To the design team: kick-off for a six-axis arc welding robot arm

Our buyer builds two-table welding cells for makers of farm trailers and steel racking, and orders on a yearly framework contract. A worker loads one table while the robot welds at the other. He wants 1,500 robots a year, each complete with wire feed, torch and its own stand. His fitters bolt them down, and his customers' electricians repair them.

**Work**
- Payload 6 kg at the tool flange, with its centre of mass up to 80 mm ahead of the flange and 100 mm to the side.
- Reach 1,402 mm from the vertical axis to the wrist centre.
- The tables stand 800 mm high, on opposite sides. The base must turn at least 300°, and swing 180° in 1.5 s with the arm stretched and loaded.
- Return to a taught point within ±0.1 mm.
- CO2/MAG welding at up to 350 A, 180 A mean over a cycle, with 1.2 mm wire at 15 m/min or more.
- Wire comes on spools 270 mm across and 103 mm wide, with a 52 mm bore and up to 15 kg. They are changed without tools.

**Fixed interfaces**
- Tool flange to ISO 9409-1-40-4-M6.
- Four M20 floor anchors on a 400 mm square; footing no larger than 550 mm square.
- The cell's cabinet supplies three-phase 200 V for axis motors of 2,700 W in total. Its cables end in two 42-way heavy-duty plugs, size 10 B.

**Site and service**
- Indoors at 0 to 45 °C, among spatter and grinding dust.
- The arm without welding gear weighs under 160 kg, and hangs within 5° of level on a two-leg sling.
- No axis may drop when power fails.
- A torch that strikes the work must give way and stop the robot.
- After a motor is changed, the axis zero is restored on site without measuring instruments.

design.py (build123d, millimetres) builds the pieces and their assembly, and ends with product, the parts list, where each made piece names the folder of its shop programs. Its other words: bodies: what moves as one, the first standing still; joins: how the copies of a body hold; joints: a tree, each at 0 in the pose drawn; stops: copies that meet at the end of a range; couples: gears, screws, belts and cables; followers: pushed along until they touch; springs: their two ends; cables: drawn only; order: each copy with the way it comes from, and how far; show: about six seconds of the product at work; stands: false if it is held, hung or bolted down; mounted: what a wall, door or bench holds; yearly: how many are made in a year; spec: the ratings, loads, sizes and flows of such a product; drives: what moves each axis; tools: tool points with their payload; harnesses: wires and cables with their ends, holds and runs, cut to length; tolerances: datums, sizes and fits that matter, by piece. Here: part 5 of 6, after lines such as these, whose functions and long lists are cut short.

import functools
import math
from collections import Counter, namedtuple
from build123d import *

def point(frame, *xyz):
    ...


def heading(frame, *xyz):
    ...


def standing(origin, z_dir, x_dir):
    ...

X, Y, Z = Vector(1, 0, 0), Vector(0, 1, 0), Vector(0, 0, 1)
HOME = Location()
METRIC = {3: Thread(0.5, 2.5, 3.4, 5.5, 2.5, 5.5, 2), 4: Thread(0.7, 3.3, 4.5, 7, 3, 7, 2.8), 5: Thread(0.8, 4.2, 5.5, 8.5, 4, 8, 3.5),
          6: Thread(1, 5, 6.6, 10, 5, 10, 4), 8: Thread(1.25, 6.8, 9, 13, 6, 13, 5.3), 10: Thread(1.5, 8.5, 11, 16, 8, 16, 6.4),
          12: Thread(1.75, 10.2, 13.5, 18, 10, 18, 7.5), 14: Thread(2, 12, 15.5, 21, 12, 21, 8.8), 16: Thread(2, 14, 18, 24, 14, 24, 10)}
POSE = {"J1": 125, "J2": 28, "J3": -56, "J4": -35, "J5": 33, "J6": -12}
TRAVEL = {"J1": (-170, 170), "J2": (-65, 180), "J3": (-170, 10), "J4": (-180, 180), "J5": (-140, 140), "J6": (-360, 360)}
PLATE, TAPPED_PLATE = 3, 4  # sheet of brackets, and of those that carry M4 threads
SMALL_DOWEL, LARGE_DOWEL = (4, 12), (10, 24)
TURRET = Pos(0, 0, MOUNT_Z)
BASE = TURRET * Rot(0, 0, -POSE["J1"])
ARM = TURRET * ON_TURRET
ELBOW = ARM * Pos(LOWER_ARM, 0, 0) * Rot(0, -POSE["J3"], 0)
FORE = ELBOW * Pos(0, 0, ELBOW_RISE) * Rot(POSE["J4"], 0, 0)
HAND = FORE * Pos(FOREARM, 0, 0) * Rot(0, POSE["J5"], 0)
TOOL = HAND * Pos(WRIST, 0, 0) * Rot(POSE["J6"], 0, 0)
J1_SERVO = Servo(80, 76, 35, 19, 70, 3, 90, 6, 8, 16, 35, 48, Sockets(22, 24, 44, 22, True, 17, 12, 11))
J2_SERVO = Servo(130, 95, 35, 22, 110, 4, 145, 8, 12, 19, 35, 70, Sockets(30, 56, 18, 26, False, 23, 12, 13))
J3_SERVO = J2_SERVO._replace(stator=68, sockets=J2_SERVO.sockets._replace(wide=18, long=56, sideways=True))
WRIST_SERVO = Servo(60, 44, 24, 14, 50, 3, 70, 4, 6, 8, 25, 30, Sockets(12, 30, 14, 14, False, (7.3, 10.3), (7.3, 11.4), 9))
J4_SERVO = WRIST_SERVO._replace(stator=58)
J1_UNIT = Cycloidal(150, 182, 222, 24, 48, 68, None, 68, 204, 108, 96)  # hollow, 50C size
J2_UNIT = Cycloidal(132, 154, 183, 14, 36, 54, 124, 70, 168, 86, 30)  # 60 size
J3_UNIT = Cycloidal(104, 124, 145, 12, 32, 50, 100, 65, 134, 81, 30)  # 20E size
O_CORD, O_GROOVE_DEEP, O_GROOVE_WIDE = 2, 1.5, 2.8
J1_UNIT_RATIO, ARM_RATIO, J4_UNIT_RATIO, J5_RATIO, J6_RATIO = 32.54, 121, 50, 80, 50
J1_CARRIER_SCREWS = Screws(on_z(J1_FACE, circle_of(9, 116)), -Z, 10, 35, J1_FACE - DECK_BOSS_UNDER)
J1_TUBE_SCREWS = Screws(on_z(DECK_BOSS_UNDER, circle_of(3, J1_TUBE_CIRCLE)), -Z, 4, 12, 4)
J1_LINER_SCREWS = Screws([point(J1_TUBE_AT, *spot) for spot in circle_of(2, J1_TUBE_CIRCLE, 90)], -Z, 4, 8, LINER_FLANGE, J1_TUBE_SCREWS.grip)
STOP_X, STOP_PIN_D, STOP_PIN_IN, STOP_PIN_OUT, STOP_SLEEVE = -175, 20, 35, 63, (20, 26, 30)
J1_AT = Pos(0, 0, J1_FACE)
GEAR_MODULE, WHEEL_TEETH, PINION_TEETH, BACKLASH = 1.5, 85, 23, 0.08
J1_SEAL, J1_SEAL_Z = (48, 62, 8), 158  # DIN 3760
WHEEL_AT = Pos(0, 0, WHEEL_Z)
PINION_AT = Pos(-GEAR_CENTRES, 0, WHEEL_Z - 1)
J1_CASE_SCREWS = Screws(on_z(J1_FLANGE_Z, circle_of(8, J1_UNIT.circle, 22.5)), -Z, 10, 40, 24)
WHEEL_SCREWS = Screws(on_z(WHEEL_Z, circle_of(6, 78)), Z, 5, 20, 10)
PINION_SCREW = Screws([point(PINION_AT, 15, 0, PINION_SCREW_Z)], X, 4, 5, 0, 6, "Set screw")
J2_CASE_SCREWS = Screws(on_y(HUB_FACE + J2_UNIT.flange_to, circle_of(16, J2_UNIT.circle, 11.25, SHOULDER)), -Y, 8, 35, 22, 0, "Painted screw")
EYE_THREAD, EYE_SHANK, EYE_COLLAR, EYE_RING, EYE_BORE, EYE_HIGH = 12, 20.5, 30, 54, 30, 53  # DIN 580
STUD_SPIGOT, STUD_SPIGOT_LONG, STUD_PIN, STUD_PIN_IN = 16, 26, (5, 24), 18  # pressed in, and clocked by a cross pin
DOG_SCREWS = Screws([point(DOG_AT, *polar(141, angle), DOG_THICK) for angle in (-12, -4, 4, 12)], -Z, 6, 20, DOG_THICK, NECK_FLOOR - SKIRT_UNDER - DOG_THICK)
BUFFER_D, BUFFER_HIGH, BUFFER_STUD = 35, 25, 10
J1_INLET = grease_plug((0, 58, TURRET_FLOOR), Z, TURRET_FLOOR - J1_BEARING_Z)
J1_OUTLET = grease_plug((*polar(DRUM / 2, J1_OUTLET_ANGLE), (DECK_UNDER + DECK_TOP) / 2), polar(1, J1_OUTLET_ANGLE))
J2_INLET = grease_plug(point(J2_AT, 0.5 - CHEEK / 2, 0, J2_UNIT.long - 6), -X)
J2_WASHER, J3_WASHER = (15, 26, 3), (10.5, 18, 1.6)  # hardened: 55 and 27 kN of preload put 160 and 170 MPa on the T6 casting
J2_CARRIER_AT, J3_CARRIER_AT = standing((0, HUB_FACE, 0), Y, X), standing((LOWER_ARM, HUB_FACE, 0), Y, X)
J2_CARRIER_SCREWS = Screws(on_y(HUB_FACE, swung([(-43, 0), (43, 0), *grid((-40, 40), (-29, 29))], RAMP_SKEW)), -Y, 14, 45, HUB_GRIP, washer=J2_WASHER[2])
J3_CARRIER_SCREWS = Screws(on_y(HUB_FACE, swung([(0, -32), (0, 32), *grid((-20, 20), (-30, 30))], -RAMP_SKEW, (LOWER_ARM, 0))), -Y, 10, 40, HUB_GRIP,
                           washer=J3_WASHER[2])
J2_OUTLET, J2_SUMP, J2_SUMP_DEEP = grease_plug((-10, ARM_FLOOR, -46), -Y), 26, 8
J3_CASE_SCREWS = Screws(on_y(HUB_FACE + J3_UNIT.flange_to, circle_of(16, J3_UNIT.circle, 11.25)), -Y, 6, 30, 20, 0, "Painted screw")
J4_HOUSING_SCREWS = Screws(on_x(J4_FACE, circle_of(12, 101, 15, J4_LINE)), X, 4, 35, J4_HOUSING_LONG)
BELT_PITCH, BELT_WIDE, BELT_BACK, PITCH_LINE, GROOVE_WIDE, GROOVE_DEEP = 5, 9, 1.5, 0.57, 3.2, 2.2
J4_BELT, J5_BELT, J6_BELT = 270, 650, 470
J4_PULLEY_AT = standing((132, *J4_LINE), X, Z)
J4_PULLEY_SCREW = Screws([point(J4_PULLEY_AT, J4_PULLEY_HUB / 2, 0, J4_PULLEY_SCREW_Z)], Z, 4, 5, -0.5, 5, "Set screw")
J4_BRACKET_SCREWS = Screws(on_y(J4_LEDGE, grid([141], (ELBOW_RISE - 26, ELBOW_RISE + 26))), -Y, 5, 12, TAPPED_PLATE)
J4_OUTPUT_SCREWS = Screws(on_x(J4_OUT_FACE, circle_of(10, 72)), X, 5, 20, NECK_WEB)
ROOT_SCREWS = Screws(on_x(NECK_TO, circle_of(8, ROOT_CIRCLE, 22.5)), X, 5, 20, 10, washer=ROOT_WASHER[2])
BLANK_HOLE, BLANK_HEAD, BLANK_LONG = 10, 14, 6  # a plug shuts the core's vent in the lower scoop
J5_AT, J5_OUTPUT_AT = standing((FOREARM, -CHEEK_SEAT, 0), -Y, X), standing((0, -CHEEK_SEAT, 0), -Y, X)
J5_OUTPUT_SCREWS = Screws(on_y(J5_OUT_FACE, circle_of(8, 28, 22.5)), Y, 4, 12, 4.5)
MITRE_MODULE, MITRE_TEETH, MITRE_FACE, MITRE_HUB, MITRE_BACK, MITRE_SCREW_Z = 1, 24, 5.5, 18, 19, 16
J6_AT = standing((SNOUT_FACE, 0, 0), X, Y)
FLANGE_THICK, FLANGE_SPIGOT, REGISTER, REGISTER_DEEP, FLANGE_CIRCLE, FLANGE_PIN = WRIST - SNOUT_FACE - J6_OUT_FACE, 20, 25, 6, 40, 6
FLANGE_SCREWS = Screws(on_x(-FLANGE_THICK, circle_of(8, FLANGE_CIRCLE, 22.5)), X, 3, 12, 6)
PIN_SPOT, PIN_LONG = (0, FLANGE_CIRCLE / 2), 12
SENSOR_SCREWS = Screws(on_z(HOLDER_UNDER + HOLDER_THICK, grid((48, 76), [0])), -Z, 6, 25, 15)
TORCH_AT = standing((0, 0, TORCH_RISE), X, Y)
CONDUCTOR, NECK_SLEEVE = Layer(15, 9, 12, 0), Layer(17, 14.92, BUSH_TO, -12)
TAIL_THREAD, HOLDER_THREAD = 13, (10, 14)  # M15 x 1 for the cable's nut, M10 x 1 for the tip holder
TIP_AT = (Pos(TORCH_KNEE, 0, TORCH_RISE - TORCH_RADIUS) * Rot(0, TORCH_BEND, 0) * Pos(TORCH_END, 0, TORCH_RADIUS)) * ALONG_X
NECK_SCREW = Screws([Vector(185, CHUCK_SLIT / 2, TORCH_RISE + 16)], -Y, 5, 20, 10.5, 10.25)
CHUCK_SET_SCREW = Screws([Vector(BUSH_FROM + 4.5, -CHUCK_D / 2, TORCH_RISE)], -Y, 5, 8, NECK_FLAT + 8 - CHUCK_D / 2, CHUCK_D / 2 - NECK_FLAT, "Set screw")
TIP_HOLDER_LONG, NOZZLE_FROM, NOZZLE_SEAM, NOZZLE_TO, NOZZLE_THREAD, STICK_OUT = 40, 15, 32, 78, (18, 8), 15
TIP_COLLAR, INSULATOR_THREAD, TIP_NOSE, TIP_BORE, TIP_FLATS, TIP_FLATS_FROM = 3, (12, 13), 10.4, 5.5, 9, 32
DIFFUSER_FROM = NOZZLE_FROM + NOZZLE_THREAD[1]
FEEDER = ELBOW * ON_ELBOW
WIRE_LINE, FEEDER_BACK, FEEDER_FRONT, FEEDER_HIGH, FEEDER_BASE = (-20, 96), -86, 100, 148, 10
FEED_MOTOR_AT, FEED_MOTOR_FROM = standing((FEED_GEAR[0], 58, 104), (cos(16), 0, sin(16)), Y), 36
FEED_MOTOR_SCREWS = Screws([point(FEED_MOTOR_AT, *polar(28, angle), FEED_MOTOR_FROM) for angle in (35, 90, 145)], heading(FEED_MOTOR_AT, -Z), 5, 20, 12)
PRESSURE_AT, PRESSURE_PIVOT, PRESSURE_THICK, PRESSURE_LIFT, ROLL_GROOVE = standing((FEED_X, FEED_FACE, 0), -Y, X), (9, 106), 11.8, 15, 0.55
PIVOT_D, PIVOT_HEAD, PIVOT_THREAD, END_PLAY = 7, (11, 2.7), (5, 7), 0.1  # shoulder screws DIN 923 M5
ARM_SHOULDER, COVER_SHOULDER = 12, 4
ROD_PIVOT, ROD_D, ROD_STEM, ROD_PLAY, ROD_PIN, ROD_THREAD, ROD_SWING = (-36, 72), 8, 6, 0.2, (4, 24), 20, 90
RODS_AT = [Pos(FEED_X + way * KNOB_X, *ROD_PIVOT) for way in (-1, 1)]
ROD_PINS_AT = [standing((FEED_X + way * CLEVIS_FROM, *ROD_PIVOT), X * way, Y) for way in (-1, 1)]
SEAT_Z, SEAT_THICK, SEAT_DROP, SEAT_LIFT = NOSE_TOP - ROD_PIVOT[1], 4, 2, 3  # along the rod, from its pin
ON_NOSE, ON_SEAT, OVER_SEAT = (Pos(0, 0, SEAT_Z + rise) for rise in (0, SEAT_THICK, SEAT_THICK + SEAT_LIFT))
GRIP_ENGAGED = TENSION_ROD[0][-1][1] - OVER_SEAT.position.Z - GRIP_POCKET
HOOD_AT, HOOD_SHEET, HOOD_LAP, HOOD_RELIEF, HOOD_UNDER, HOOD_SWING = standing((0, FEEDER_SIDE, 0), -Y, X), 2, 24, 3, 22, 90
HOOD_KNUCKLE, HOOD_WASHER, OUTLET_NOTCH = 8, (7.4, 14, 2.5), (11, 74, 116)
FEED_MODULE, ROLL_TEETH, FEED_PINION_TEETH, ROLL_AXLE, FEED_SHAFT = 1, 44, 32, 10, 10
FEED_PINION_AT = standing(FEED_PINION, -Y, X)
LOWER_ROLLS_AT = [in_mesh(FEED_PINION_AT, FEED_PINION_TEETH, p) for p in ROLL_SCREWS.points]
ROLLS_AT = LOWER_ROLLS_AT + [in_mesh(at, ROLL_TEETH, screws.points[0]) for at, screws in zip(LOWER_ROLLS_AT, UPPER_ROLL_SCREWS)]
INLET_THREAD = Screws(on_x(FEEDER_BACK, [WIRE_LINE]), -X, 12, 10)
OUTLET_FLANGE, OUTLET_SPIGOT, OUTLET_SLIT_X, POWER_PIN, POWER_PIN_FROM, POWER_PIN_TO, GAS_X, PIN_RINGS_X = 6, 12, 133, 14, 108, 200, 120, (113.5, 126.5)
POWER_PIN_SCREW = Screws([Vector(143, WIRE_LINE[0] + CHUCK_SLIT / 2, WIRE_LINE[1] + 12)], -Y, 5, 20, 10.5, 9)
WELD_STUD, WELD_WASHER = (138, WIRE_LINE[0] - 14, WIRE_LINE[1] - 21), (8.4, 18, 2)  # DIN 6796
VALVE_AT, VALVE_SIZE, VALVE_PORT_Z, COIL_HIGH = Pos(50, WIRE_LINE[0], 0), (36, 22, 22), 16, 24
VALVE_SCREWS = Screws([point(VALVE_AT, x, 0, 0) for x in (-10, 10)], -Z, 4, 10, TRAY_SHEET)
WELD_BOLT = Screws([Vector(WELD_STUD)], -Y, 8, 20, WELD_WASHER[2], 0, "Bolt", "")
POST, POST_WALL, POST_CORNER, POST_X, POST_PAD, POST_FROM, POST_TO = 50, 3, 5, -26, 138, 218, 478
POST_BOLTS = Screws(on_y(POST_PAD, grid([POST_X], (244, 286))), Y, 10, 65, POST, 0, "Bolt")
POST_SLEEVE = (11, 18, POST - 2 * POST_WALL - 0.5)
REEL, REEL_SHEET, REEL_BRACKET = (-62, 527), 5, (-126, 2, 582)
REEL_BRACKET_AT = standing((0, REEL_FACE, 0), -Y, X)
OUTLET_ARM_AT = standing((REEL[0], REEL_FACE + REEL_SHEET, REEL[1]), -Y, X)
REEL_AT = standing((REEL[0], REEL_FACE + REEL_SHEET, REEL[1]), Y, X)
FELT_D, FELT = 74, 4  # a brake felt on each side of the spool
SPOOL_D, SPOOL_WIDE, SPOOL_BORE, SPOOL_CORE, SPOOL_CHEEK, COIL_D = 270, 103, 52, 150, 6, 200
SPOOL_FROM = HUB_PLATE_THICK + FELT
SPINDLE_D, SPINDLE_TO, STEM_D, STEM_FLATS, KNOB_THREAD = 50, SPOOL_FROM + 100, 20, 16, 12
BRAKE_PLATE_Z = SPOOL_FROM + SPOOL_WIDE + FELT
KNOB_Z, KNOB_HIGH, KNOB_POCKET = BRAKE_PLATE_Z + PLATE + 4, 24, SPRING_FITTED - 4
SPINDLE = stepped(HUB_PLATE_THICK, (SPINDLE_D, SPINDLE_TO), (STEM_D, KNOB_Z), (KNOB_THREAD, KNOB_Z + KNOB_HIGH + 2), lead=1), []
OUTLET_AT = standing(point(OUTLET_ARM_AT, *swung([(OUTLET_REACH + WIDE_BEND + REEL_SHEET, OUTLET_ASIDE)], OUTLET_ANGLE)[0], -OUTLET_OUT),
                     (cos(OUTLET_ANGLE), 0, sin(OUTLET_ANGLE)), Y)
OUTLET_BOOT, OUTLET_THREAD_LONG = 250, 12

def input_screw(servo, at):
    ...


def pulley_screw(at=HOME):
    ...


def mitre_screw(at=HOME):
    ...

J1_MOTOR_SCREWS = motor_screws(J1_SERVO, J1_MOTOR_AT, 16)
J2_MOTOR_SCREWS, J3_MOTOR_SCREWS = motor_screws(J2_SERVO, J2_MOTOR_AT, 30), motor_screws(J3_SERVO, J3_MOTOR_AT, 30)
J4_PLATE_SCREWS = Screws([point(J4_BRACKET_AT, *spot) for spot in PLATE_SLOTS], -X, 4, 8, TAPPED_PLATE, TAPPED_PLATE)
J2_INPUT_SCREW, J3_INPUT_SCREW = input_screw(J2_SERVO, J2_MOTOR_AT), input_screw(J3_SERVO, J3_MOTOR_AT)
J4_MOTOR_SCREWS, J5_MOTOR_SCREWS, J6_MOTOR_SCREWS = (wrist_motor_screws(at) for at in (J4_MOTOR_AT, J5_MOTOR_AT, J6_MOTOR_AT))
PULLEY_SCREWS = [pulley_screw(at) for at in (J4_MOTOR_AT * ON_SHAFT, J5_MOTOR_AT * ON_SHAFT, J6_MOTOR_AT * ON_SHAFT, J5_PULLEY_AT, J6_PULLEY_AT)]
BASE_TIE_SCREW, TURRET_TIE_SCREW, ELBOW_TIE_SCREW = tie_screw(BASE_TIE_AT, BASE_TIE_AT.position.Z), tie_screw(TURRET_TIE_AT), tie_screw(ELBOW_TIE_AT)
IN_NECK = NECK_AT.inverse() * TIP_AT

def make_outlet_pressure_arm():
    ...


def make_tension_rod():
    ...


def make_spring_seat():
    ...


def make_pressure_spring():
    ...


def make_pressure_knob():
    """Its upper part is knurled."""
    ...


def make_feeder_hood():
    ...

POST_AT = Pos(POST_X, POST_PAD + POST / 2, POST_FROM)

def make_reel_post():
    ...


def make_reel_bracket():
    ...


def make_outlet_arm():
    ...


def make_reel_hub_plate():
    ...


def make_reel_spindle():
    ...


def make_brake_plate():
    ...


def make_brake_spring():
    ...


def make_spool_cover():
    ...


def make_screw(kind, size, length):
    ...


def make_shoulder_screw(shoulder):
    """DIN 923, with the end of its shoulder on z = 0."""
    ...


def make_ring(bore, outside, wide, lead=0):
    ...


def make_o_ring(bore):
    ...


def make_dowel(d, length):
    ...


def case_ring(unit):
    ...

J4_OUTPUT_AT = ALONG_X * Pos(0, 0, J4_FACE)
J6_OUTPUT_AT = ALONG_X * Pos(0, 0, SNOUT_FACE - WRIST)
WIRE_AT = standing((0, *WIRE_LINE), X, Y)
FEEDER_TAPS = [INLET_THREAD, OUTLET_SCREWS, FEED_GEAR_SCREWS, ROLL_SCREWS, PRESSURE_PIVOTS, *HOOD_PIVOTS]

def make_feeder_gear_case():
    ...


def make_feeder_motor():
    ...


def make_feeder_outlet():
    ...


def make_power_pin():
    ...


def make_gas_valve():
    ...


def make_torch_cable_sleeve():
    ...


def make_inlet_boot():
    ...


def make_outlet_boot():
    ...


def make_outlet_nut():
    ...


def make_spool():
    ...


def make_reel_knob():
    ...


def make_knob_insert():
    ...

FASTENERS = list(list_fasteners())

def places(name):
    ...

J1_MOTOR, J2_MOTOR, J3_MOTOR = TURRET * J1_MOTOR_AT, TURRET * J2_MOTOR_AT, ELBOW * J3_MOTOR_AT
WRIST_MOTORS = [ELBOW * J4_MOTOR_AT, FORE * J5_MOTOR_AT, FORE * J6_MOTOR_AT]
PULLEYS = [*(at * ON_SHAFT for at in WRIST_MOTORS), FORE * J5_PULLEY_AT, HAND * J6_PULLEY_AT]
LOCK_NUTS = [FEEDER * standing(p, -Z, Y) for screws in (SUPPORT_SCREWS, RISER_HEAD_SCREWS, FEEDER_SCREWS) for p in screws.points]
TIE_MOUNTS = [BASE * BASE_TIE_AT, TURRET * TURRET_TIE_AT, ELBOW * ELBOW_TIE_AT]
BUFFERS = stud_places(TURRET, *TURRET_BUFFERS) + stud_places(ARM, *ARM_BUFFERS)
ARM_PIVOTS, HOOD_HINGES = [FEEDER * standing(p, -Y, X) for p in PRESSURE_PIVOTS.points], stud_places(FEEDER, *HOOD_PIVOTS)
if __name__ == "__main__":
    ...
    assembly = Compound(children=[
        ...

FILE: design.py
        FEEDER * PRESSURE_AT * make_outlet_pressure_arm(),  # Outlet pressure arm-1
        *[at * make_shoulder_screw(ARM_SHOULDER) for at in ARM_PIVOTS],  # Arm pivot screw
        *[FEEDER * at * make_tension_rod() for at in RODS_AT],  # Tension rod
        *[FEEDER * at * make_dowel(*ROD_PIN) for at in ROD_PINS_AT],  # Tension rod pin
        *[FEEDER * at * ON_NOSE * make_spring_seat() for at in RODS_AT],  # Spring seat
        *[FEEDER * at * ON_SEAT * make_pressure_spring() for at in RODS_AT],  # Pressure spring

        *[FEEDER * at * OVER_SEAT * make_pressure_knob() for at in RODS_AT],  # Pressure knob
        FEEDER * HOOD_AT * make_feeder_hood(),  # Feeder hood-1
        *[at * make_shoulder_screw(COVER_SHOULDER) for at in HOOD_HINGES],  # Hood pivot screw
        *[at * make_ring(*HOOD_WASHER) for at in HOOD_HINGES],  # Hood friction washer
        FEEDER * make_feeder_gear_case(),  # Feeder gear case-1
        FEEDER * FEED_MOTOR_AT * make_feeder_motor(),  # Feeder motor-1
        FEEDER * make_feeder_outlet(),  # Feeder outlet-1
        FEEDER * standing(WELD_STUD, -Y, X) * make_ring(*WELD_WASHER),  # Spring washer-1
        FEEDER * WIRE_AT * make_power_pin(),  # Power pin-1
        *[FEEDER * WIRE_AT * Pos(0, 0, x) * make_o_ring(POWER_PIN - 2 * O_GROOVE_DEEP) for x in PIN_RINGS_X],  # Power pin O-ring
        FEEDER * VALVE_AT * make_gas_valve(),  # Gas valve-1
        FEEDER * WIRE_AT * make_torch_cable_sleeve(),  # Torch cable sleeve-1
        FEEDER * WIRE_AT * make_inlet_boot(),  # Inlet boot-1

        TURRET * POST_AT * make_reel_post(),  # Reel post-1
        *[TURRET * standing(p + Y * POST_WALL, Y, X) * make_ring(*POST_SLEEVE) for p in POST_BOLTS.points],  # Post sleeve
        TURRET * REEL_BRACKET_AT * make_reel_bracket(),  # Reel bracket-1
        TURRET * OUTLET_ARM_AT * make_outlet_arm(),  # Outlet arm-1
        TURRET * OUTLET_AT * make_outlet_boot(),  # Outlet boot-1
        TURRET * OUTLET_AT * Pos(0, 0, -REEL_SHEET) * Rot(180, 0, 0) * make_outlet_nut(),  # Outlet nut-1
        TURRET * REEL_AT * make_reel_hub_plate(),  # Reel hub plate-1
        TURRET * REEL_AT * make_reel_spindle(),  # Reel spindle-1
        TURRET * REEL_AT * make_spool_cover(),  # Spool cover-1
        *[TURRET * REEL_AT * Pos(0, 0, z - FELT) * make_ring(SPINDLE_D + 0.5, FELT_D, FELT) for z in (SPOOL_FROM, BRAKE_PLATE_Z)],  # Brake washer
        TURRET * REEL_AT * Pos(0, 0, BRAKE_PLATE_Z) * make_brake_plate(),  # Brake plate-1
        TURRET * REEL_AT * Pos(0, 0, BRAKE_PLATE_Z + PLATE) * make_brake_spring(),  # Brake spring-1
        TURRET * REEL_AT * Pos(0, 0, SPOOL_FROM) * make_spool(),  # Spool-1
        TURRET * REEL_AT * Pos(0, 0, SPOOL_FROM + SPOOL_CHEEK) * make_ring(SPOOL_CORE, COIL_D, SPOOL_WIDE - 2 * SPOOL_CHEEK),  # Wire coil-1
        TURRET * REEL_AT * Pos(0, 0, KNOB_Z) * make_reel_knob(),  # Reel knob-1
        TURRET * REEL_AT * Pos(0, 0, KNOB_Z) * make_knob_insert(),  # Knob insert-1

        *[at * make_screw("Bolt", 8, 20) for at in places("Bolt M8x20")],  # Bolt M8x20
        *[at * make_screw("Bolt", 10, 65) for at in places("Bolt M10x65")],  # Bolt M10x65
        *[at * make_screw("Bolt", 12, 45) for at in places("Bolt M12x45")],  # Bolt M12x45
        *[at * make_screw("Bolt", 16, 45) for at in places("Bolt M16x45")],  # Bolt M16x45
        *[at * make_screw("Earth stud", 5, 10) for at in places("Earth stud M5x10")],  # Earth stud M5x10
        *[at * make_screw("Grease plug", 6, 6) for at in places("Grease plug M6x6, thread sealant")],  # Grease plug M6x6, thread sealant
        *[at * make_screw("Grease plug", 10, 10) for at in places("Grease plug M10x10, thread sealant")],  # Grease plug M10x10, thread sealant
        *[at * make_screw("Painted screw", 6, 30) for at in places("Painted screw M6x30")],  # Painted screw M6x30
        *[at * make_screw("Painted screw", 8, 35) for at in places("Painted screw M8x35")],  # Painted screw M8x35
        *[at * make_screw("Screw", 3, 8) for at in places("Screw M3x8, thread lock")],  # Screw M3x8, thread lock
        *[at * make_screw("Screw", 3, 10) for at in places("Screw M3x10")],  # Screw M3x10
        *[at * make_screw("Screw", 3, 12) for at in places("Screw M3x12")],  # Screw M3x12
        *[at * make_screw("Screw", 4, 6) for at in places("Screw M4x6, nylon patch")],  # Screw M4x6, nylon patch
        *[at * make_screw("Screw", 4, 6) for at in places("Screw M4x6, thread lock")],  # Screw M4x6, thread lock
        *[at * make_screw("Screw", 4, 8) for at in places("Screw M4x8")],  # Screw M4x8
        *[at * make_screw("Screw", 4, 8) for at in places("Screw M4x8, thread lock")],  # Screw M4x8, thread lock
        *[at * make_screw("Screw", 4, 10) for at in places("Screw M4x10")],  # Screw M4x10
        *[at * make_screw("Screw", 4, 10) for at in places("Screw M4x10, thread lock")],  # Screw M4x10, thread lock
        *[at * make_screw("Screw", 4, 12) for at in places("Screw M4x12")],  # Screw M4x12
        *[at * make_screw("Screw", 4, 35) for at in places("Screw M4x35")],  # Screw M4x35
        *[at * make_screw("Screw", 5, 12) for at in places("Screw M5x12, thread lock")],  # Screw M5x12, thread lock
        *[at * make_screw("Screw", 5, 16) for at in places("Screw M5x16")],  # Screw M5x16
        *[at * make_screw("Screw", 5, 20) for at in places("Screw M5x20")],  # Screw M5x20
        *[at * make_screw("Screw", 6, 12) for at in places("Screw M6x12, thread lock")],  # Screw M6x12, thread lock
        *[at * make_screw("Screw", 6, 16) for at in places("Screw M6x16")],  # Screw M6x16
        *[at * make_screw("Screw", 6, 18) for at in places("Screw M6x18")],  # Screw M6x18
        *[at * make_screw("Screw", 6, 20) for at in places("Screw M6x20")],  # Screw M6x20
        *[at * make_screw("Screw", 6, 25) for at in places("Screw M6x25")],  # Screw M6x25
        *[at * make_screw("Screw", 6, 35) for at in places("Screw M6x35")],  # Screw M6x35
        *[at * make_screw("Screw", 6, 45) for at in places("Screw M6x45")],  # Screw M6x45
        *[at * make_screw("Screw", 8, 16) for at in places("Screw M8x16, thread lock")],  # Screw M8x16, thread lock
        *[at * make_screw("Screw", 8, 30) for at in places("Screw M8x30")],  # Screw M8x30
        *[at * make_screw("Screw", 10, 35) for at in places("Screw M10x35")],  # Screw M10x35
        *[at * make_screw("Screw", 10, 40) for at in places("Screw M10x40")],  # Screw M10x40
        *[at * make_screw("Screw", 14, 45) for at in places("Screw M14x45")],  # Screw M14x45
        *[at * make_screw("Set screw", 3, 4) for at in places("Set screw M3x4, thread lock")],  # Set screw M3x4, thread lock
        *[at * make_screw("Set screw", 4, 5) for at in places("Set screw M4x5, thread lock")],  # Set screw M4x5, thread lock
        *[at * make_screw("Set screw", 5, 8) for at in places("Set screw M5x8, thread lock")],  # Set screw M5x8, thread lock
    ])


# ---------------------------------------------------------------- pieces: what each is made of, or bought as
IVORY, BLUE, DARK, BLACK = "#efeadb paint", "#3d6c9e paint", "#3b3735 paint", "black paint"
# The A356 links come from the foundry in temper T6.
STEEL, SHEET, ALLOY, CAST_ALLOY, GEAR_STEEL = "mild steel S235", "steel DC01", "aluminium 6061-T6", "aluminium A356", "case-hardening steel 16MnCr5"


def xyz(vector):
    return [round(c, 5) for c in vector]


def spot(frame, *place):
    return xyz(point(frame, *place))


def way(frame, *direction):
    return xyz(heading(frame, *direction))


def made(material, finish, *names, **more):
    return {name: {"folder": name.lower().replace(" ", "_"), "material": material, "finish": finish, **more} for name in names}


def bought(name, finish, material, grams=None, threads=None):
    entry = {"bought": name, "finish": finish, "material": material, "grams": grams, "threads": threads}
    return {word: value for word, value in entry.items() if value}


def thread(male, size, start, end, pitch=None):
    return {"male": male, "d": size, "pitch": pitch or METRIC[size].pitch, "from": xyz(start), "to": xyz(end)}


def tapped(*patterns, at=HOME):
    return [thread(False, s.size, p, p - s.way * s.thread_depth) for s in (pattern.seen_from(at) for pattern in patterns) for p in s.points]


def servo_pieces(name, servo, title, *grams):
    title = f"AC servo motor {title}, with absolute encoder"
    shaft_end = tapped(input_screw(servo, HOME)) if servo.shaft > WRIST_SERVO.shaft else None
    return {f"{name} motor stator": bought(title, BLACK, "steel", grams[0]), f"{name} motor rotor": bought(title, "steel", "steel", grams[1], shaft_end),
            f"{name} motor brake": bought(title, BLACK, "steel", grams[2]), f"{name} motor encoder": bought(title, "black plastic", "PBT-GF30", grams[3])}


def cycloidal_pieces(joint, unit, title, threads, case_grams, carrier_grams):
    return {f"{joint} reducer case": bought(title, IVORY, "steel", case_grams), f"{joint} reducer carrier": bought(title, "steel", "steel", carrier_grams, threads),
            f"{joint} case O-ring": bought(f"ORING {case_ring(unit):g}x{O_CORD}", "black rubber", "rubber NBR"),
            f"{joint} carrier O-ring": bought(f"ORING {unit.ring}x{O_CORD}", "black rubber", "rubber NBR")}


def wave_pieces(joint, title, finish, threads, *grams):
    title = f"strain wave reducer unit, {title}, sealed, with crossed roller bearing"
    return {f"{joint} reducer housing": bought(title, finish, "steel", grams[0]), f"{joint} reducer output": bought(title, finish, "steel", grams[1], threads),
            f"{joint} reducer wave generator": bought(title, "steel", "steel", grams[2])}


def bearing_pieces(name, title):
    return {f"{name} bearing {ring} ring": bought(title, "steel", "bearing steel 100Cr6") for ring in ("inner", "outer")}


STANDARDS = {"Screw": ("ISO4762", "blackened steel"), "Painted screw": ("ISO4762", IVORY), "Bolt": ("ISO4017", "zinc steel"), "Earth stud": ("ISO4762", "zinc steel"),
             "Set screw": ("ISO4026", "blackened steel"), "Grease plug": ("ISO4026", "blackened steel")}
J1_REDUCER = f"hollow cycloidal reducer, size 50C, ratio {J1_UNIT_RATIO}, 490 N m, with main bearings"
J2_REDUCER, J3_REDUCER = (f"cycloidal reducer, size {size}, ratio {ARM_RATIO}, {torque} N m, with main bearings" for size, torque in (("60", 600), ("20E", 167)))
WIRE_FEEDER, FEED_MOTOR, SHOCK_SENSOR = "four-roll wire feed plate with guides, outlet and sockets", "wire feed gear motor 24 V 80 W", "torch shock sensor with switch"
TORCH_FITTING, WIRE_SPOOL = "torch cable fitting, torch end", "spool of 1.2 mm welding wire, part used"
FEEDER_FITTING, FEED_ROLL = "torch cable fitting with power pin, feeder end", "geared feed roll for 1.2 mm wire, on its axle"
INSULATOR, REEL_KNOB = "torch nozzle insulator, 350 A, glass-filled phenolic in a brass shell", "star knob 84 with self-locking M12 insert"
LINED_SADDLE = "two-hole cable saddle clip with rubber lining, for cable 14 to 15"

PIECES = {
    **made(STEEL, DARK, "Pedestal foot", "Pedestal flange", "Pedestal web", "Pedestal gusset", "Pedestal top"),
    **made("cast iron", BLUE, "Base"),
    **made(SHEET, BLUE, "Connector panel", "Battery lid"),
    **made("FR4", "green plastic", "Battery board"),
    **made(CAST_ALLOY, IVORY, "Turret", "Lower arm", "Elbow housing", "Forearm neck", "Forearm", "Forearm cover", "Wrist body"),
    **made(SHEET, IVORY, "Turret lid", "Turret side cover", "Turret back cover", "Harness cover", "Elbow side cover", "Elbow back cover"),
    **made("aluminium 5052-H32", IVORY, "Feeder tray"),
    **made("structural steel S355", IVORY, "Feeder riser", "Cable support", "Outlet arm"),
    **made(SHEET, "zinc steel", "Motor plate", "J4 motor bracket", "Pulley flange", "Brake plate", "Elbow pointer"),
    **made("spring steel", "steel", "Brake spring", "Pressure spring"),
    **made(ALLOY, "aluminium", "Inlet pressure arm", "Outlet pressure arm"),
    **made("steel C45", "blackened steel", "Tension rod"),
    **made("brass C360", "brass", "Spring seat"),
    **made("PC", "clear", "Feeder hood"),
    **made(STEEL, IVORY, "Reel post", "Reel bracket", "Reel hub plate"),
    **made("steel C45", IVORY, "Lifting stud"),
    **made("steel C45", "blackened steel", "Stop dog", "Tool flange"),
    **made("structural steel S355", "blackened steel", "Stop pin"),
    **made("steel C45", "steel", "J1 cable tube", "Wrist trunnion"),
    **made("hardened shaft steel", "steel", "Cross shaft"),
    **made(GEAR_STEEL, "steel", "J1 gear wheel", "J1 pinion"),
    **made(ALLOY, "aluminium", "Pulley", set=True),
    **made(ALLOY, "aluminium", "Driven pulley", "J4 pulley", "Bearing cap", "Wide clamp body", "Wide clamp cap", "Narrow clamp body", "Narrow clamp cap",
           "Root clamp body", "Root clamp cap"),
    **made(ALLOY, "aluminium", "Reel spindle", threads=[thread(True, KNOB_THREAD, Z * SPINDLE[0][-1][1], Z * (KNOB_Z + 4))]),
    **made(ALLOY, "black anodised", "Torch hub", "Torch holder", "Pressure knob"),
    **made("acetal (POM)", "white plastic", "J1 tube liner", "J4 cable tube"),
    **made("PBT-GF30", "white plastic", "Neck bush"),
    **made("PTFE", "white plastic", "Neck ring"),
    **made("copper", "nickel", "Torch neck", threads=[thread(False, HOLDER_THREAD[0], IN_NECK.position, point(IN_NECK, 0, 0, -HOLDER_THREAD[1]), 1),
                                                      thread(True, CONDUCTOR.d, X * CONDUCTOR.start, X * (CONDUCTOR.start + TAIL_THREAD), 1)]),
    **made("brass C360", "brass", "Tip holder", threads=[thread(True, HOLDER_THREAD[0], Z * -3, Z * -11, 1),
                                                         thread(True, INSULATOR_THREAD[0], Z * INSULATOR_THREAD[1], Z * (TIP_COLLAR + 3), 1)]),
    **made("copper", "nickel", "Gas nozzle", threads=[thread(False, NOZZLE_THREAD[0], Z * NOZZLE_FROM, Z * (DIFFUSER_FROM + 2), 1)]),
    **made("PETG", "clear", "Spool cover"),

    **servo_pieces("J1", J1_SERVO, "750 W 200 V 2.4 N m 5000 rpm, brake 24 V 2.5 N m, shaft seal", 1900, 600, 780, 120),
    **servo_pieces("J2", J2_SERVO, "1000 W 200 V 4.8 N m 4500 rpm, brake 24 V 8 N m", 4200, 1500, 1500, 200),
    **servo_pieces("J3", J3_SERVO, "550 W 200 V 2.6 N m 4500 rpm, brake 24 V 4 N m", 2700, 900, 1500, 200),
    **servo_pieces("J4", J4_SERVO, "200 W 200 V 0.64 N m 6000 rpm, brake 24 V 0.9 N m", 740, 190, 320, 60),
    **servo_pieces("Wrist", WRIST_SERVO, "100 W 200 V 0.32 N m 6000 rpm, brake 24 V 0.5 N m", 560, 130, 320, 60),
    **cycloidal_pieces("J1", J1_UNIT, J1_REDUCER, tapped(J1_CARRIER_SCREWS, at=J1_AT), 6300, 7600),
    **cycloidal_pieces("J2", J2_UNIT, J2_REDUCER, tapped(J2_CARRIER_SCREWS, at=J2_CARRIER_AT), 3000, 5800),
    **cycloidal_pieces("J3", J3_UNIT, J3_REDUCER, tapped(J3_CARRIER_SCREWS, at=J3_CARRIER_AT), 1500, 3050),
    "J1 reducer centre gear": bought(J1_REDUCER, "steel", "steel", 700, tapped(WHEEL_SCREWS, at=WHEEL_AT)),
    "J2 reducer input gear": bought(J2_REDUCER, "steel", "steel", 130),
    "J3 reducer input gear": bought(J3_REDUCER, "steel", "steel", 130),
    **wave_pieces("J4", f"hollow, size 25, ratio {J4_UNIT_RATIO}", "steel", tapped(J4_OUTPUT_SCREWS, at=J4_OUTPUT_AT), 850, 900, 350),
    **wave_pieces("J5", f"flat, size 17, ratio {J5_RATIO}, input shaft on two ball bearings", "steel", tapped(J5_OUTPUT_SCREWS, at=J5_OUTPUT_AT), 280, 160, 60),
    **wave_pieces("J6", f"size 17, ratio {J6_RATIO}", "blackened steel", tapped(FLANGE_SCREWS, at=J6_OUTPUT_AT), 400, 190, 90),
    **bearing_pieces("J1", "ball bearing 6812 2RS, 60 x 78 x 10"), **bearing_pieces("Wrist", "BEARING 6805"), **bearing_pieces("Shaft", "ball bearing 688 2RS, 8 x 16 x 5"),
    **{f"{joint} belt": bought(f"timing belt HTD {length}-5M-{BELT_WIDE}", "black rubber", "rubber CR")
       for joint, length in (("J4", J4_BELT), ("J5", J5_BELT), ("J6", J6_BELT))},
    "Mitre gear": bought(f"hardened mitre gear, module {MITRE_MODULE}, {MITRE_TEETH} teeth, bore 8 with keyway", "steel", "steel", None, tapped(mitre_screw())),
    "Bearing spacer": bought("inner ring spacer 8 x 10.4 x 2", "steel", "steel"),
    "Post sleeve": bought("spacer sleeve 11 x 18 x 43.5", "zinc steel", "steel"),
    "Pinion key": bought("parallel key DIN 6885 A 5 x 5 x 22", "steel", "steel C45"),
    "Input gear key": bought("parallel key DIN 6885 A 6 x 6 x 22", "steel", "steel C45"),
    "Pulley key": bought("parallel key DIN 6885 A 3 x 3 x 14", "steel", "steel C45"),
    "Mitre key": bought("parallel key DIN 6885 A 3 x 3 x 8", "steel", "steel C45"),
    "Power pin O-ring": bought(f"ORING {POWER_PIN - 2 * O_GROOVE_DEEP:g}x{O_CORD}", "black rubber", "rubber NBR"),
    "Stop sleeve": bought("urethane sleeve {} x {} x {}, 90 Shore A".format(*STOP_SLEEVE), "black plastic", "TPU"),
    "Blanking plug": bought(f"blanking plug for hole {BLANK_HOLE}", "black rubber", "rubber NBR"),
    "J1 tube O-ring": bought(f"ORING {J1_SEAL[0]}x{O_CORD}", "black rubber", "rubber NBR"),
    "J1 lip seal": bought("radial shaft seal DIN 3760 A 48 x 62 x 8", "black rubber", "rubber NBR"),
    "Input lip seal": bought("radial shaft seal DIN 3760 A 30 x 47 x 7", "black rubber", "rubber FKM"),
    "Grommet": bought("slit strain-relief grommet with barbs, for two cables, hole 20", "black rubber", "rubber NBR"),
    "Tie mount": bought("screw-on cable tie mount M4", "white plastic", "PA6"),
    "Buffer": bought(f"urethane stop buffer {BUFFER_D} x {BUFFER_HIGH} with M8 stud", "#d9d98c plastic", "TPU", 40, [thread(True, 8, Z * 0, Z * -BUFFER_STUD)]),
    "Eye bolt": bought(f"eye bolt DIN 580 M{EYE_THREAD}", IVORY, "steel", None, [thread(True, EYE_THREAD, Z * 0, Z * -EYE_SHANK)]),
    "Washer": bought("ISO7089 M16", "zinc steel", None),
    "Root washer": bought("ISO7089 M5", "blackened steel", None),
    "J2 hub washer": bought("hardened washer {} x {} x {}, 300 HV".format(*J2_WASHER), "blackened steel", "steel C45"),
    "J3 hub washer": bought("hardened washer {} x {} x {}, 300 HV".format(*J3_WASHER), "blackened steel", "steel C45"),
    "Lock nut": bought("ISO7040 M6", "zinc steel", None),
    "Toothed lock washer": bought("toothed lock washer DIN 6798 A 5.3", "zinc steel", "spring steel"),
    "Dowel": bought(f"ISO2338 {FLANGE_PIN}x{PIN_LONG}", "steel", None),
    "Small dowel": bought("ISO2338 {}x{}".format(*SMALL_DOWEL), "steel", None),
    **{name: bought("ISO2338 {}x{}".format(*LARGE_DOWEL), "steel", None) for name in ("Base dowel", "Hub dowel")},
    "Stud pin": bought("ISO2338 {}x{}".format(*STUD_PIN), "steel", None),
    "Spring washer": bought("conical spring washer DIN 6796 8", "zinc steel", "spring steel"),
    "Base socket": bought("heavy-duty panel socket, size 10 B, modular insert of 42 ways, 250 V", "grey paint", "aluminium", 190),
    "Base plug": bought("heavy-duty hood plug, size 10 B, modular insert of 42 ways, 250 V", "grey paint", "aluminium", 260),
    "Cable saddle": bought(LINED_SADDLE, "zinc steel", "steel"),
    "Saddle lining": bought(LINED_SADDLE, "black rubber", "rubber EPDM"),
    "Feeder frame": bought(WIRE_FEEDER, "#2b2927 plastic", "PA6-GF30", 1100, tapped(*FEEDER_TAPS)),
    "Feed roll": bought(FEED_ROLL, "blackened steel", "steel"),
    "Roll axle": bought(FEED_ROLL, "steel", "steel"),
    "Feed pinion": bought(FEED_MOTOR, "blackened steel", "steel"),
    **{name: bought(f"shoulder screw DIN 923 M5 x {shoulder}", "zinc steel", "steel", None, [thread(True, PIVOT_THREAD[0], Z * 0, Z * -PIVOT_THREAD[1])])
       for name, shoulder in (("Arm pivot screw", ARM_SHOULDER), ("Hood pivot screw", COVER_SHOULDER))},
    "Tension rod pin": bought("ISO2338 {}x{}".format(*ROD_PIN), "steel", None),
    "Hood friction washer": bought("rubber washer {} x {} x {}, 70 Shore A".format(*HOOD_WASHER), "black rubber", "rubber EPDM"),
    "Feeder gear case": bought(FEED_MOTOR, "aluminium", "aluminium", 700),
    "Feeder motor": bought(FEED_MOTOR, BLACK, "steel", 1300, tapped(FEED_MOTOR_SCREWS, at=FEED_MOTOR_AT)),
    "Feeder outlet": bought(WIRE_FEEDER, "brass", "brass", None, tapped(WELD_BOLT, POWER_PIN_SCREW)),
    "Gas valve": bought("2/2 solenoid valve for shielding gas, 24 V 5 W, shut without power", "black plastic", "brass", 120, tapped(VALVE_SCREWS, at=VALVE_AT)),
    "Torch cable sleeve": bought(FEEDER_FITTING, "#2f6fd0 plastic", "PA6", 220),
    "Power pin": bought(FEEDER_FITTING, "brass", "brass"),
    "Torch cable nut": bought(TORCH_FITTING, "brass", "brass", None, [thread(False, CONDUCTOR.d, Z * (CONDUCTOR.start + TAIL_THREAD - 1), Z * CONDUCTOR.start, 1)]),
    "Torch cable boot": bought(TORCH_FITTING, "black plastic", "PA6", 80),
    "Shock sensor body": bought(SHOCK_SENSOR, "aluminium", "aluminium", 380, tapped(SENSOR_SCREWS, at=TORCH_AT)),
    "Shock sensor boot": bought(SHOCK_SENSOR, "black plastic", "PA6", 220),
    "Shock sensor chuck": bought(SHOCK_SENSOR, "nickel", "steel", 150, tapped(NECK_SCREW, CHUCK_SET_SCREW, at=TORCH_AT)),
    "Torch cable sheath": bought(TORCH_FITTING, "white plastic", "PA6", 25),
    "Terminal cover": bought(TORCH_FITTING, "black rubber", "silicone rubber"),
    **{f"{place} sleeve": bought(f"PTFE heat-shrink tube, 15 x 1 shrunk, 250 C, {long} long", "clear", "PTFE") for place, long in (("Neck", 123), ("Tail", 142))},
    "Torch insulator": bought(INSULATOR, "black plastic", "bakelite", None, [thread(False, INSULATOR_THREAD[0], Z * TIP_COLLAR, Z * INSULATOR_THREAD[1], 1)]),
    "Insulator shell": bought(INSULATOR, "brass", "brass", None, [thread(True, NOZZLE_THREAD[0], Z * DIFFUSER_FROM, Z * NOZZLE_FROM, 1)]),
    "Gas diffuser": bought("ceramic gas diffuser, 350 A, eight holes", "white plastic", "ceramic", 3),
    "Contact tip": bought("contact tip M6 x 45 for 1.2 mm wire", "copper", "copper", None, [thread(True, 6, Z * TIP_HOLDER_LONG, Z * (TIP_HOLDER_LONG - 8))]),
    "Inlet boot": bought("wire conduit coupling with bend guard, feeder end", "black plastic", "PA6", 70,
                         [thread(True, INLET_THREAD.size, Z * FEEDER_BACK, Z * (FEEDER_BACK + INLET_THREAD.length))]),
    "Outlet boot": bought("wire conduit bulkhead fitting with bend guard", "black plastic", "PA6", 180, [thread(True, 16, Z * 0, Z * (-REEL_SHEET - OUTLET_THREAD_LONG))]),
    "Outlet nut": bought("ISO4035 M16", "zinc steel", None),
    "Brake washer": bought(f"felt brake washer {SPINDLE_D + 0.5} x {FELT_D} x {FELT}", "grey felt", "felt"),
    "Spool": bought(WIRE_SPOOL, "white plastic", "PS", 700),
    "Wire coil": bought(WIRE_SPOOL, "copper", "steel", 7500),
    "Reel knob": bought(REEL_KNOB, "black plastic", "PA6"),
    "Knob insert": bought(REEL_KNOB, "zinc steel", "steel", None, [thread(False, KNOB_THREAD, Z * KNOB_POCKET, Z * KNOB_HIGH)]),
    **{s.name: bought(f"{STANDARDS[s.kind][0]} M{s.size}x{s.length}", STANDARDS[s.kind][1], None) for s in (fastener.screws for fastener in FASTENERS)},
}


# ---------------------------------------------------------------- bodies, joins and joints
def one(*names):
    return [f"{name}-1" for name in names]


def some(name, *numbers):
    return [f"{name}-{number}" for number in numbers]


def motor_case(name, number=1):
    return [f"{name} motor {part}-{number}" for part in ("stator", "brake", "encoder")]


def pulley(number):
    return [f"Pulley-{number}", f"Pulley flange-{number}", f"Pulley key-{number}"]


SENSOR_UNIT = one("Shock sensor body", "Shock sensor boot", "Shock sensor chuck")
J2_WASHERS, J3_WASHERS, ROOT_WASHERS = (some(name, *range(1, len(screws.points) + 1))
                                        for name, screws in (("J2 hub washer", J2_CARRIER_SCREWS), ("J3 hub washer", J3_CARRIER_SCREWS), ("Root washer", ROOT_SCREWS)))
PRESSURE_ARMS = {1: "Inlet pressure arm-1", 2: "Outlet pressure arm-1"}
BODIES = {
    "base": one("Base"),
    "turret": [*one("Turret", "J1 reducer case", "J1 case O-ring", "J1 bearing outer ring", "J1 lip seal", "Stop dog", "Turret lid", "Turret side cover",
                    "Turret back cover", "Lifting stud", "Grommet", "Wide clamp body", "Wide clamp cap", "J2 reducer case", "J2 case O-ring", "Input lip seal", "Reel post",
                    "Reel bracket", "Outlet arm", "Outlet boot", "Outlet nut", "Reel hub plate", "Reel spindle", "Spool cover", "Reel knob", "Knob insert",
                    "Brake plate", "Brake spring", "Stud pin"),
               *motor_case("J1"), *motor_case("J2"), *some("Eye bolt", 1, 2), *some("Buffer", 1, 2), *some("Brake washer", 1, 2), *some("Post sleeve", 1, 2),
               "Tie mount-2"],
    "J1 wheel": one("J1 gear wheel", "J1 reducer centre gear", "J1 bearing inner ring"),
    "J1 rotor": one("J1 motor rotor", "J1 pinion", "Pinion key"),
    "J2 rotor": one("J2 motor rotor", "J2 reducer input gear", "Input gear key"),
    "spool": one("Spool", "Wire coil"),
    "lower arm": [*one("Lower arm", "Harness cover", "J2 reducer carrier", "J2 carrier O-ring", "J3 reducer carrier", "J3 carrier O-ring"),
                  *one("Root clamp body", "Root clamp cap", "Narrow clamp body", "Narrow clamp cap"), *some("Buffer", 3, 4), "Toothed lock washer-3",
                  *some("Hub dowel", 1, 2), *J2_WASHERS, *J3_WASHERS],
    "elbow": [*one("Elbow housing", "J3 reducer case", "J3 case O-ring", "Elbow side cover", "Elbow back cover", "Motor plate", "J4 motor bracket", "J4 belt",
                   "J4 reducer housing", "Feeder tray", "Cable support", "Torch cable sleeve", "Inlet boot"), "Input lip seal-2", "Tie mount-3",
              "Wide clamp body-2", "Wide clamp cap-2", *some("Lock nut", *range(1, len(LOCK_NUTS) + 1)),
              *motor_case("J3"), *motor_case("J4"), *some("Grommet", 2, 3), *some("Feeder riser", 1, 2), *some("Cable saddle", 1, 2),
              *one("Feeder frame", "Feeder outlet", "Feeder gear case", "Feeder motor", "Gas valve", "Power pin", "Spring washer"),
              *(f"{name}-{k}" for name in ("Roll axle", "Power pin O-ring", "Saddle lining", "Arm pivot screw", "Tension rod pin", "Hood pivot screw", "Hood friction washer")
                for k in (1, 2)), "Elbow pointer-1"],
    "feeder hood": one("Feeder hood"),
    **{body: copies for k, arm in PRESSURE_ARMS.items() for body, copies in (
        (f"pressure arm {k}", [arm, f"Roll axle-{k + 2}"]), (f"tension rod {k}", [f"Tension rod-{k}"]),
        (f"spring seat {k}", [f"Spring seat-{k}", f"Pressure spring-{k}"]), (f"pressure knob {k}", [f"Pressure knob-{k}"]))},
    "wire feed": one("Feed pinion"),
    **{f"feed roll {number}": some("Feed roll", number) for number in (1, 2, 3, 4)},
    "J3 rotor": [*one("J3 motor rotor", "J3 reducer input gear"), "Input gear key-2"],
    "J4 rotor": ["J4 motor rotor-1", *pulley(1)],
    "J4 input": one("J4 reducer wave generator", "J4 pulley"),
    "forearm": [*one("Forearm", "Forearm neck", "J4 reducer output", "J4 cable tube", "J5 reducer housing", "Bearing cap", "Wrist bearing outer ring", "J5 belt", "J6 belt"),
                *some("Forearm cover", 1, 2), *some("Motor plate", 2, 3), *motor_case("Wrist"), *motor_case("Wrist", 2), "Grommet-4", *one("Blanking plug", "Small dowel"),
                *ROOT_WASHERS],
    "J5 rotor": ["Wrist motor rotor-1", *pulley(2)],
    "J6 rotor": ["Wrist motor rotor-2", *pulley(3)],
    "J5 input": ["J5 reducer wave generator-1", "Driven pulley-1", "Pulley key-4"],
    "wrist": [*one("Wrist body", "J5 reducer output", "Wrist trunnion", "Wrist bearing inner ring", "J6 reducer housing"), *some("Shaft bearing outer ring", 1, 2)],
    "cross shaft": [*one("Cross shaft", "Mitre gear", "Mitre key"), *some("Shaft bearing inner ring", 1, 2), *some("Bearing spacer", 1, 2), "Driven pulley-2", "Pulley key-5"],
    "J6 input": ["J6 reducer wave generator-1", "Mitre gear-2", "Mitre key-2", "Bearing spacer-3"],
    "flange": [*one("Tool flange", "J6 reducer output", "Dowel", "Torch hub", "Torch holder", "Torch cable sheath", "Torch cable nut", "Torch cable boot", "Torch neck",
                    "Torch insulator", "Tip holder", "Contact tip", "Gas nozzle", "Neck sleeve", "Tail sleeve", "Neck bush", "Insulator shell", "Gas diffuser"),
               *SENSOR_UNIT, "Dowel-2", *some("Small dowel", 2, 3, 4, 5), *one("Neck ring", "Terminal cover")],
}

COLUMN_PLATES = [f"Pedestal {kind}-{number}" for number in (1, 2) for kind in ("flange", "web")]

JOINS = [
    # The pedestal has 6 mm MAG fillet welds, all laid from outside.
    *([name, other, "weld"] for k, name in enumerate(COLUMN_PLATES) for other in (COLUMN_PLATES[k - 1], f"Pedestal gusset-{k + 1}", *one("Pedestal foot", "Pedestal top"))),
    *([name, "Pedestal foot-1", "weld"] for name in some("Pedestal gusset", 1, 2, 3, 4)),
    ["Reel bracket-1", "Reel post-1", "weld"],
    *([*pulley(number)[:2], "stake"] for number in (1, 2, 3)),
    ["J1 bearing outer ring-1", "Turret-1", "press"], ["J1 bearing inner ring-1", "J1 gear wheel-1", "press"],
    ["Wrist bearing outer ring-1", "Bearing cap-1", "press"], ["Wrist bearing inner ring-1", "Wrist trunnion-1", "press"],
    *([name, "Wrist trunnion-1", "press"] for name in some("Shaft bearing outer ring", 1, 2)),
    *([name, "Cross shaft-1", "press"] for name in some("Shaft bearing inner ring", 1, 2)),  # a push fit, held between gear and pulley
    *([name, "Turret-1", "press"] for name in one("J1 lip seal", "Input lip seal", "Grommet")),
    *([name, "Elbow housing-1", "press"] for name in ("Input lip seal-2", *some("Grommet", 2, 3))),
    *([f"Base plug-{number}", f"Base socket-{number}", "press"] for number in (1, 2)),  # pushed in and latched by levers
    ["Grommet-4", "Forearm-1", "press"], ["Blanking plug-1", "Forearm-1", "press"],
    *([name, "Tool flange-1", "press"] for name in some("Dowel", 1, 2)), ["Small dowel-1", "Forearm neck-1", "press"],
    *([name, "Torch hub-1", "press"] for name in some("Small dowel", 2, 3)), *([name, "Shock sensor body-1", "press"] for name in some("Small dowel", 4, 5)),
    *([name, "Pedestal top-1", "press"] for name in some("Base dowel", 1, 2)), *([name, "Turret-1", "press"] for name in one("Lifting stud", "Stud pin")),
    ["Hub dowel-1", "J2 reducer carrier-1", "press"], ["Hub dowel-2", "J3 reducer carrier-1", "press"],
    *([name, "Feeder frame-1", "press"] for name in some("Tension rod pin", 1, 2)),
    ["Stop pin-1", "Base-1", "glue"], ["Stop sleeve-1", "Stop pin-1", "glue"],  # the pin with a retaining compound that lets go when warmed
    *([name, "Torch neck-1", "press"] for name in one("Neck sleeve", "Tail sleeve")),  # shrunk on
    ["Brake washer-1", "Reel hub plate-1", "glue"], ["Brake washer-2", "Brake plate-1", "glue"],
    ["Neck bush-1", "Torch neck-1", "overmould"], ["Shock sensor chuck-1", "Neck bush-1", "clamp"], ["Feeder outlet-1", "Power pin-1", "clamp"],
]


def hinge(name, on, moves, frame, axis=Z, **more):
    travel = {"range": [end - POSE[name] for end in TRAVEL[name]]} if name in TRAVEL else {}
    return {"name": name, "type": "hinge", "on": on, "moves": moves, "at": xyz(frame.position), "axis": way(frame, axis), **travel, **more}


def pressure_joints(k):
    """To thread the wire, the hood is folded down, the tension rod swung out of the fork, and the arm lifted."""
    rod, opened, pressed = FEEDER * RODS_AT[k - 1], {"feeder hood": HOOD_SWING}, [f"Spring seat-{k}", PRESSURE_ARMS[k]]
    return [hinge(f"tension rod {k}", "elbow", f"tension rod {k}", rod, X, range=[0, ROD_SWING], after=opened, holds_by=pressed),
            hinge(f"spring seat {k}", f"tension rod {k}", f"spring seat {k}", rod * ON_NOSE, type="slide", range=[-SEAT_DROP, SEAT_LIFT]),
            hinge(f"pressure knob {k}", f"tension rod {k}", f"pressure knob {k}", rod * OVER_SEAT, type="screw", pitch=ROD_PITCH, range=KNOB_TURNS, comes_out=True),
            hinge(f"pressure arm {k}", "elbow", f"pressure arm {k}", ARM_PIVOTS[k - 1], Z * (2 * k - 3), range=[0, PRESSURE_LIFT],
                  after={**opened, f"tension rod {k}": ROD_SWING}, holds_by=pressed),
            hinge(f"feed roll {k + 2}", f"pressure arm {k}", f"feed roll {k + 2}", FEEDER * ROLLS_AT[k + 1])]


def stops(joint, copy, other, *ends):
    return [{"joint": joint, "at": at, "between": [copy, other]} for at in ends]


def pressure_stops(k):
    rod, seat, knob = f"Tension rod-{k}", f"Spring seat-{k}", f"Pressure knob-{k}"
    return [*stops(f"pressure arm {k}", PRESSURE_ARMS[k], "Feeder frame-1", 0, PRESSURE_LIFT),
            *stops(f"tension rod {k}", rod, PRESSURE_ARMS[k], 0), *stops(f"tension rod {k}", rod, "Feeder frame-1", ROD_SWING),
            *stops(f"spring seat {k}", seat, rod, -SEAT_DROP), *stops(f"spring seat {k}", seat, knob, SEAT_LIFT), *stops(f"pressure knob {k}", knob, seat, KNOB_TURNS[0])]


TORCH_ASIDE = -90  # J6 turns the torch to the side before the wrist folds fully, or its boot would meet the forearm
ROD_PITCH = METRIC[ROD_STEM].pitch
KNOB_TURNS = [360 * travel / ROD_PITCH for travel in (-SEAT_LIFT, GRIP_ENGAGED + 0.5)]
STOPS = [*stops("feeder hood", "Feeder hood-1", "Feeder frame-1", 0, HOOD_SWING), *pressure_stops(1), *pressure_stops(2)]
JOINTS = [
    hinge("J1", "base", "turret", TURRET), hinge("J2", "turret", "lower arm", ARM, -Y), hinge("J3", "lower arm", "elbow", ELBOW, -Y),
    hinge("J4", "elbow", "forearm", FORE, X),
    hinge("J5", "forearm", "wrist", HAND, Y, after={"J6": TORCH_ASIDE - POSE["J6"]}), hinge("J6", "wrist", "flange", TOOL, X),
    *(hinge(name, on, name, frame) for name, on, frame in (
        ("J1 wheel", "turret", TURRET * WHEEL_AT), ("J1 rotor", "turret", TURRET * PINION_AT), ("J2 rotor", "turret", J2_MOTOR), ("J3 rotor", "elbow", J3_MOTOR),
        ("J4 input", "elbow", ELBOW * J4_PULLEY_AT), ("J4 rotor", "elbow", PULLEYS[0]), ("J5 input", "forearm", PULLEYS[3]), ("J5 rotor", "forearm", PULLEYS[1]),
        ("J6 input", "wrist", HAND * J6_AT), ("cross shaft", "wrist", PULLEYS[4]), ("J6 rotor", "forearm", PULLEYS[2]),
        ("wire feed", "elbow", FEEDER * FEED_PINION_AT), *((f"feed roll {k + 1}", "elbow", FEEDER * at) for k, at in enumerate(LOWER_ROLLS_AT)))),
    hinge("feeder hood", "elbow", "feeder hood", HOOD_HINGES[1], range=[0, HOOD_SWING], holds_by=["Hood friction washer-2", "Feeder hood-1"]),
    *pressure_joints(1), *pressure_joints(2),
    hinge("spool", "turret", "spool", TURRET * REEL_AT, holds_by=["Brake washer-2", "Spool-1"]),
]


def reduced(follows, drive, ratio, *between):
    return {"follows": follows, "drive": drive, "ratio": ratio, "between": [f"{drive} reducer {part}-1" for part in between], "unit": True}


COUPLES = [
    reduced("J1 wheel", "J1", J1_UNIT_RATIO, "centre gear", "carrier"),
    {"follows": "J1 rotor", "drive": "J1 wheel", "ratio": -WHEEL_TEETH / PINION_TEETH, "between": one("J1 pinion", "J1 gear wheel")},
    reduced("J2 rotor", "J2", ARM_RATIO, "input gear", "carrier"),
    reduced("J3 rotor", "J3", -ARM_RATIO, "input gear", "carrier"),
    reduced("J4 input", "J4", -J4_UNIT_RATIO, "wave generator", "output"),
    {"follows": "J4 rotor", "drive": "J4 input", "between": one("Pulley", "J4 pulley"), "belt": "J4 belt-1"},
    reduced("J5 input", "J5", J5_RATIO, "wave generator", "output"),
    {"follows": "J5 rotor", "drive": "J5 input", "between": ["Pulley-2", "Driven pulley-1"], "belt": "J5 belt-1"},
    reduced("J6 input", "J6", -J6_RATIO, "wave generator", "output"),
    {"follows": "cross shaft", "drive": "J6 input", "ratio": -1, "between": some("Mitre gear", 1, 2)},
    # The cross shaft lies on J5's axis, so J6's motor also turns one degree with each of J5's; only its drive says so
    {"follows": "J6 rotor", "drive": "cross shaft", "between": ["Pulley-3", "Driven pulley-2"], "belt": "J6 belt-1"},
    *({"follows": f"feed roll {k}", "drive": "wire feed", "ratio": -FEED_PINION_TEETH / ROLL_TEETH, "between": [f"Feed roll-{k}", "Feed pinion-1"]} for k in (1, 2)),
    *({"follows": f"feed roll {k + 2}", "drive": f"feed roll {k}", "ratio": -1, "between": some("Feed roll", k + 2, k)} for k in (1, 2)),
]


def drive(joint, motor, number, rated, peak, speed):
    return {"joint": joint, "by": [f"{motor} motor {part}-{number}" for part in ("stator", "rotor")], "rated": rated, "peak": peak, "speed": speed, "brake": True}


# Torques keep within the reducer's rating and within motor x ratio x efficiency (about 0.8 cycloidal, 0.7 strain wave).
# J4's sealed hollow unit takes 0.5 N m at its input for itself. The feeder gives 22 m of wire a minute.
DRIVES = [drive("J1", "J1", 1, 230, 660, 210), drive("J2", "J2", 1, 460, 1030, 210), drive("J3", "J3", 1, 167, 412, 210),
          drive("J4", "J4", 1, 18, 53, 420), drive("J5", "Wrist", 1, 18, 43, 420), {**drive("J6", "Wrist", 2, 11, 33, 620), "with": "J5"},
          {"joint": "wire feed", "by": one("Feeder gear case", "Feed pinion"), "rated": 2, "peak": 5, "speed": 1320}]


# ---------------------------------------------------------------- order of assembly
def put(copies, frame=None, direction=Z, travel=60):
    step = {"put": [copies] if isinstance(copies, str) else copies}
    return {**step, "from": way(frame, direction), "travel": travel} if frame else step


def led(copies, frame, *moves):
    return {**put(copies), "path": [way(frame, move) for move in moves]}


def fasteners_of(screws):
    return [fastener for fastener in FASTENERS if fastener.screws is screws]


def screw_in(*patterns, travel=0):
    return [put([fastener.copy for fastener in fasteners_of(screws)], fasteners_of(screws)[0].at, Z, travel or screws.length + 2) for screws in patterns]


def group(name, *steps):
    return {"group": name, "steps": list(steps)}


def motor(name, number=1):
    return put([*motor_case(name, number), f"{name} motor rotor-{number}"])


def bearing(name, number=1):
    return [f"{name} bearing {ring} ring-{number}" for ring in ("inner", "outer")]


def wave_unit(joint):
    return [f"{joint} reducer {part}-1" for part in ("housing", "output", "wave generator")]


def pitch_drive(joint, number, frame, at, case_screws, motor_bolts, centre_screw):
    """Reducer from the arm's side, then seal and motor from the other."""
    return [put(f"@{joint} reducer", frame, -Y, 80), *screw_in(case_screws), put(f"Input lip seal-{number}", frame, Y),
            put(f"@{joint} motor", frame, Y, 160), *screw_in(motor_bolts)], [
        group(f"{joint} reducer", put(one(f"{joint} reducer case", f"{joint} reducer carrier")), put(f"{joint} case O-ring-1", frame, Y),
              put(f"{joint} carrier O-ring-1", frame, -Y), put(f"Hub dowel-{number}", frame, -Y)),
        group(f"{joint} motor", motor(joint), put(f"Input gear key-{number}", at, X), put(f"{joint} reducer input gear-1", at), *screw_in(centre_screw))]


def belt_on(joint):
    """On the bench the slack belt is looped over the flange of its motor's pulley. It goes in with the motor, and is tensioned at the plate's slots."""
    return {"put": [f"{joint} belt-1"], "in_place": "wound"}


def keyed_pulley(number, copy):
    at = PULLEYS[number - 1]
    return [put(f"Pulley key-{number}", at, X, 6), put(copy, at), led(fasteners_of(PULLEY_SCREWS[number - 1])[0].copy, at, pulley_screw().way * 15, Z * 60)]


def wrist_motor(joint, number, unit, screws, *more):
    return group(f"{joint} motor", unit, put(f"Motor plate-{number}", WRIST_MOTORS[number - 1]), *screw_in(screws), *keyed_pulley(number, f"@pulley {number}"), *more, belt_on(joint))


J2_STEPS, J2_GROUPS = pitch_drive("J2", 1, TURRET, J2_MOTOR, J2_CASE_SCREWS, J2_MOTOR_SCREWS, J2_INPUT_SCREW)
J3_STEPS, J3_GROUPS = pitch_drive("J3", 2, ELBOW, J3_MOTOR, J3_CASE_SCREWS, J3_MOTOR_SCREWS, J3_INPUT_SCREW)
NOZZLE_AT = TOOL * TIP_AT
ORDER = [
    group("J1 reducer", put(one("J1 reducer case", "J1 reducer carrier", "J1 reducer centre gear")), put("J1 case O-ring-1", TURRET),
          put("J1 carrier O-ring-1", TURRET, -Z), put("J1 gear wheel-1", TURRET), *screw_in(WHEEL_SCREWS)),
    group("turret", put("Turret-1"), put("J1 lip seal-1", TURRET, -Z, 80), put(bearing("J1"), TURRET, -Z, 80), put("@J1 reducer", TURRET, -Z, 80),
          *screw_in(J1_CASE_SCREWS), put("Stop dog-1", TURRET, -Z), *screw_in(DOG_SCREWS, J1_INLET)),
    put("Base-1"), put("Stop pin-1", BASE, Z, 120), put("Stop sleeve-1", BASE),
    put("@turret", BASE, Z, 120), *screw_in(J1_CARRIER_SCREWS), put("J1 tube O-ring-1", BASE, -Z),
    put("J1 cable tube-1", BASE, -Z, 180), *screw_in(J1_TUBE_SCREWS, J1_OUTLET), put("J1 tube liner-1", BASE, -Z, 190), *screw_in(J1_LINER_SCREWS),
    group("J1 motor", motor("J1"), put("Pinion key-1", TURRET, X), put("J1 pinion-1", TURRET, -Z), *screw_in(PINION_SCREW)),
    put("@J1 motor", TURRET, Z, 220), *screw_in(J1_MOTOR_SCREWS),  # its flange is bedded on liquid gasket

    *J2_GROUPS, *J2_STEPS, put("Lower arm-1", ARM, -Y, 120), put(J2_WASHERS, ARM, -Y), *screw_in(J2_CARRIER_SCREWS, J2_INLET, J2_OUTLET),
    *(put(f"Buffer-{k + 1}", at, Z, 15) for k, at in enumerate(BUFFERS)),

    *J3_GROUPS, *(group(f"pulley {k + 1}", put(f"Pulley-{k + 1}"), put(f"Pulley flange-{k + 1}", at)) for k, at in enumerate(PULLEYS[:3])),
    wrist_motor("J4", 1, motor("J4"), J4_MOTOR_SCREWS, put("J4 motor bracket-1", ELBOW, X), *screw_in(J4_PLATE_SCREWS)),
    group("J4 reducer", put(wave_unit("J4")), put("J4 pulley-1", ELBOW, -X), *screw_in(J4_PULLEY_SCREW)),
    group("elbow", put("Elbow housing-1"), *J3_STEPS, led("Tie mount-3", TIE_MOUNTS[2], Z * 10, X * 25, Z * 160), *screw_in(ELBOW_TIE_SCREW, travel=170),
          put("@J4 motor", ELBOW, -Y, 190), *screw_in(J4_BRACKET_SCREWS), put("@J4 reducer", ELBOW, X), *screw_in(J4_HOUSING_SCREWS)),
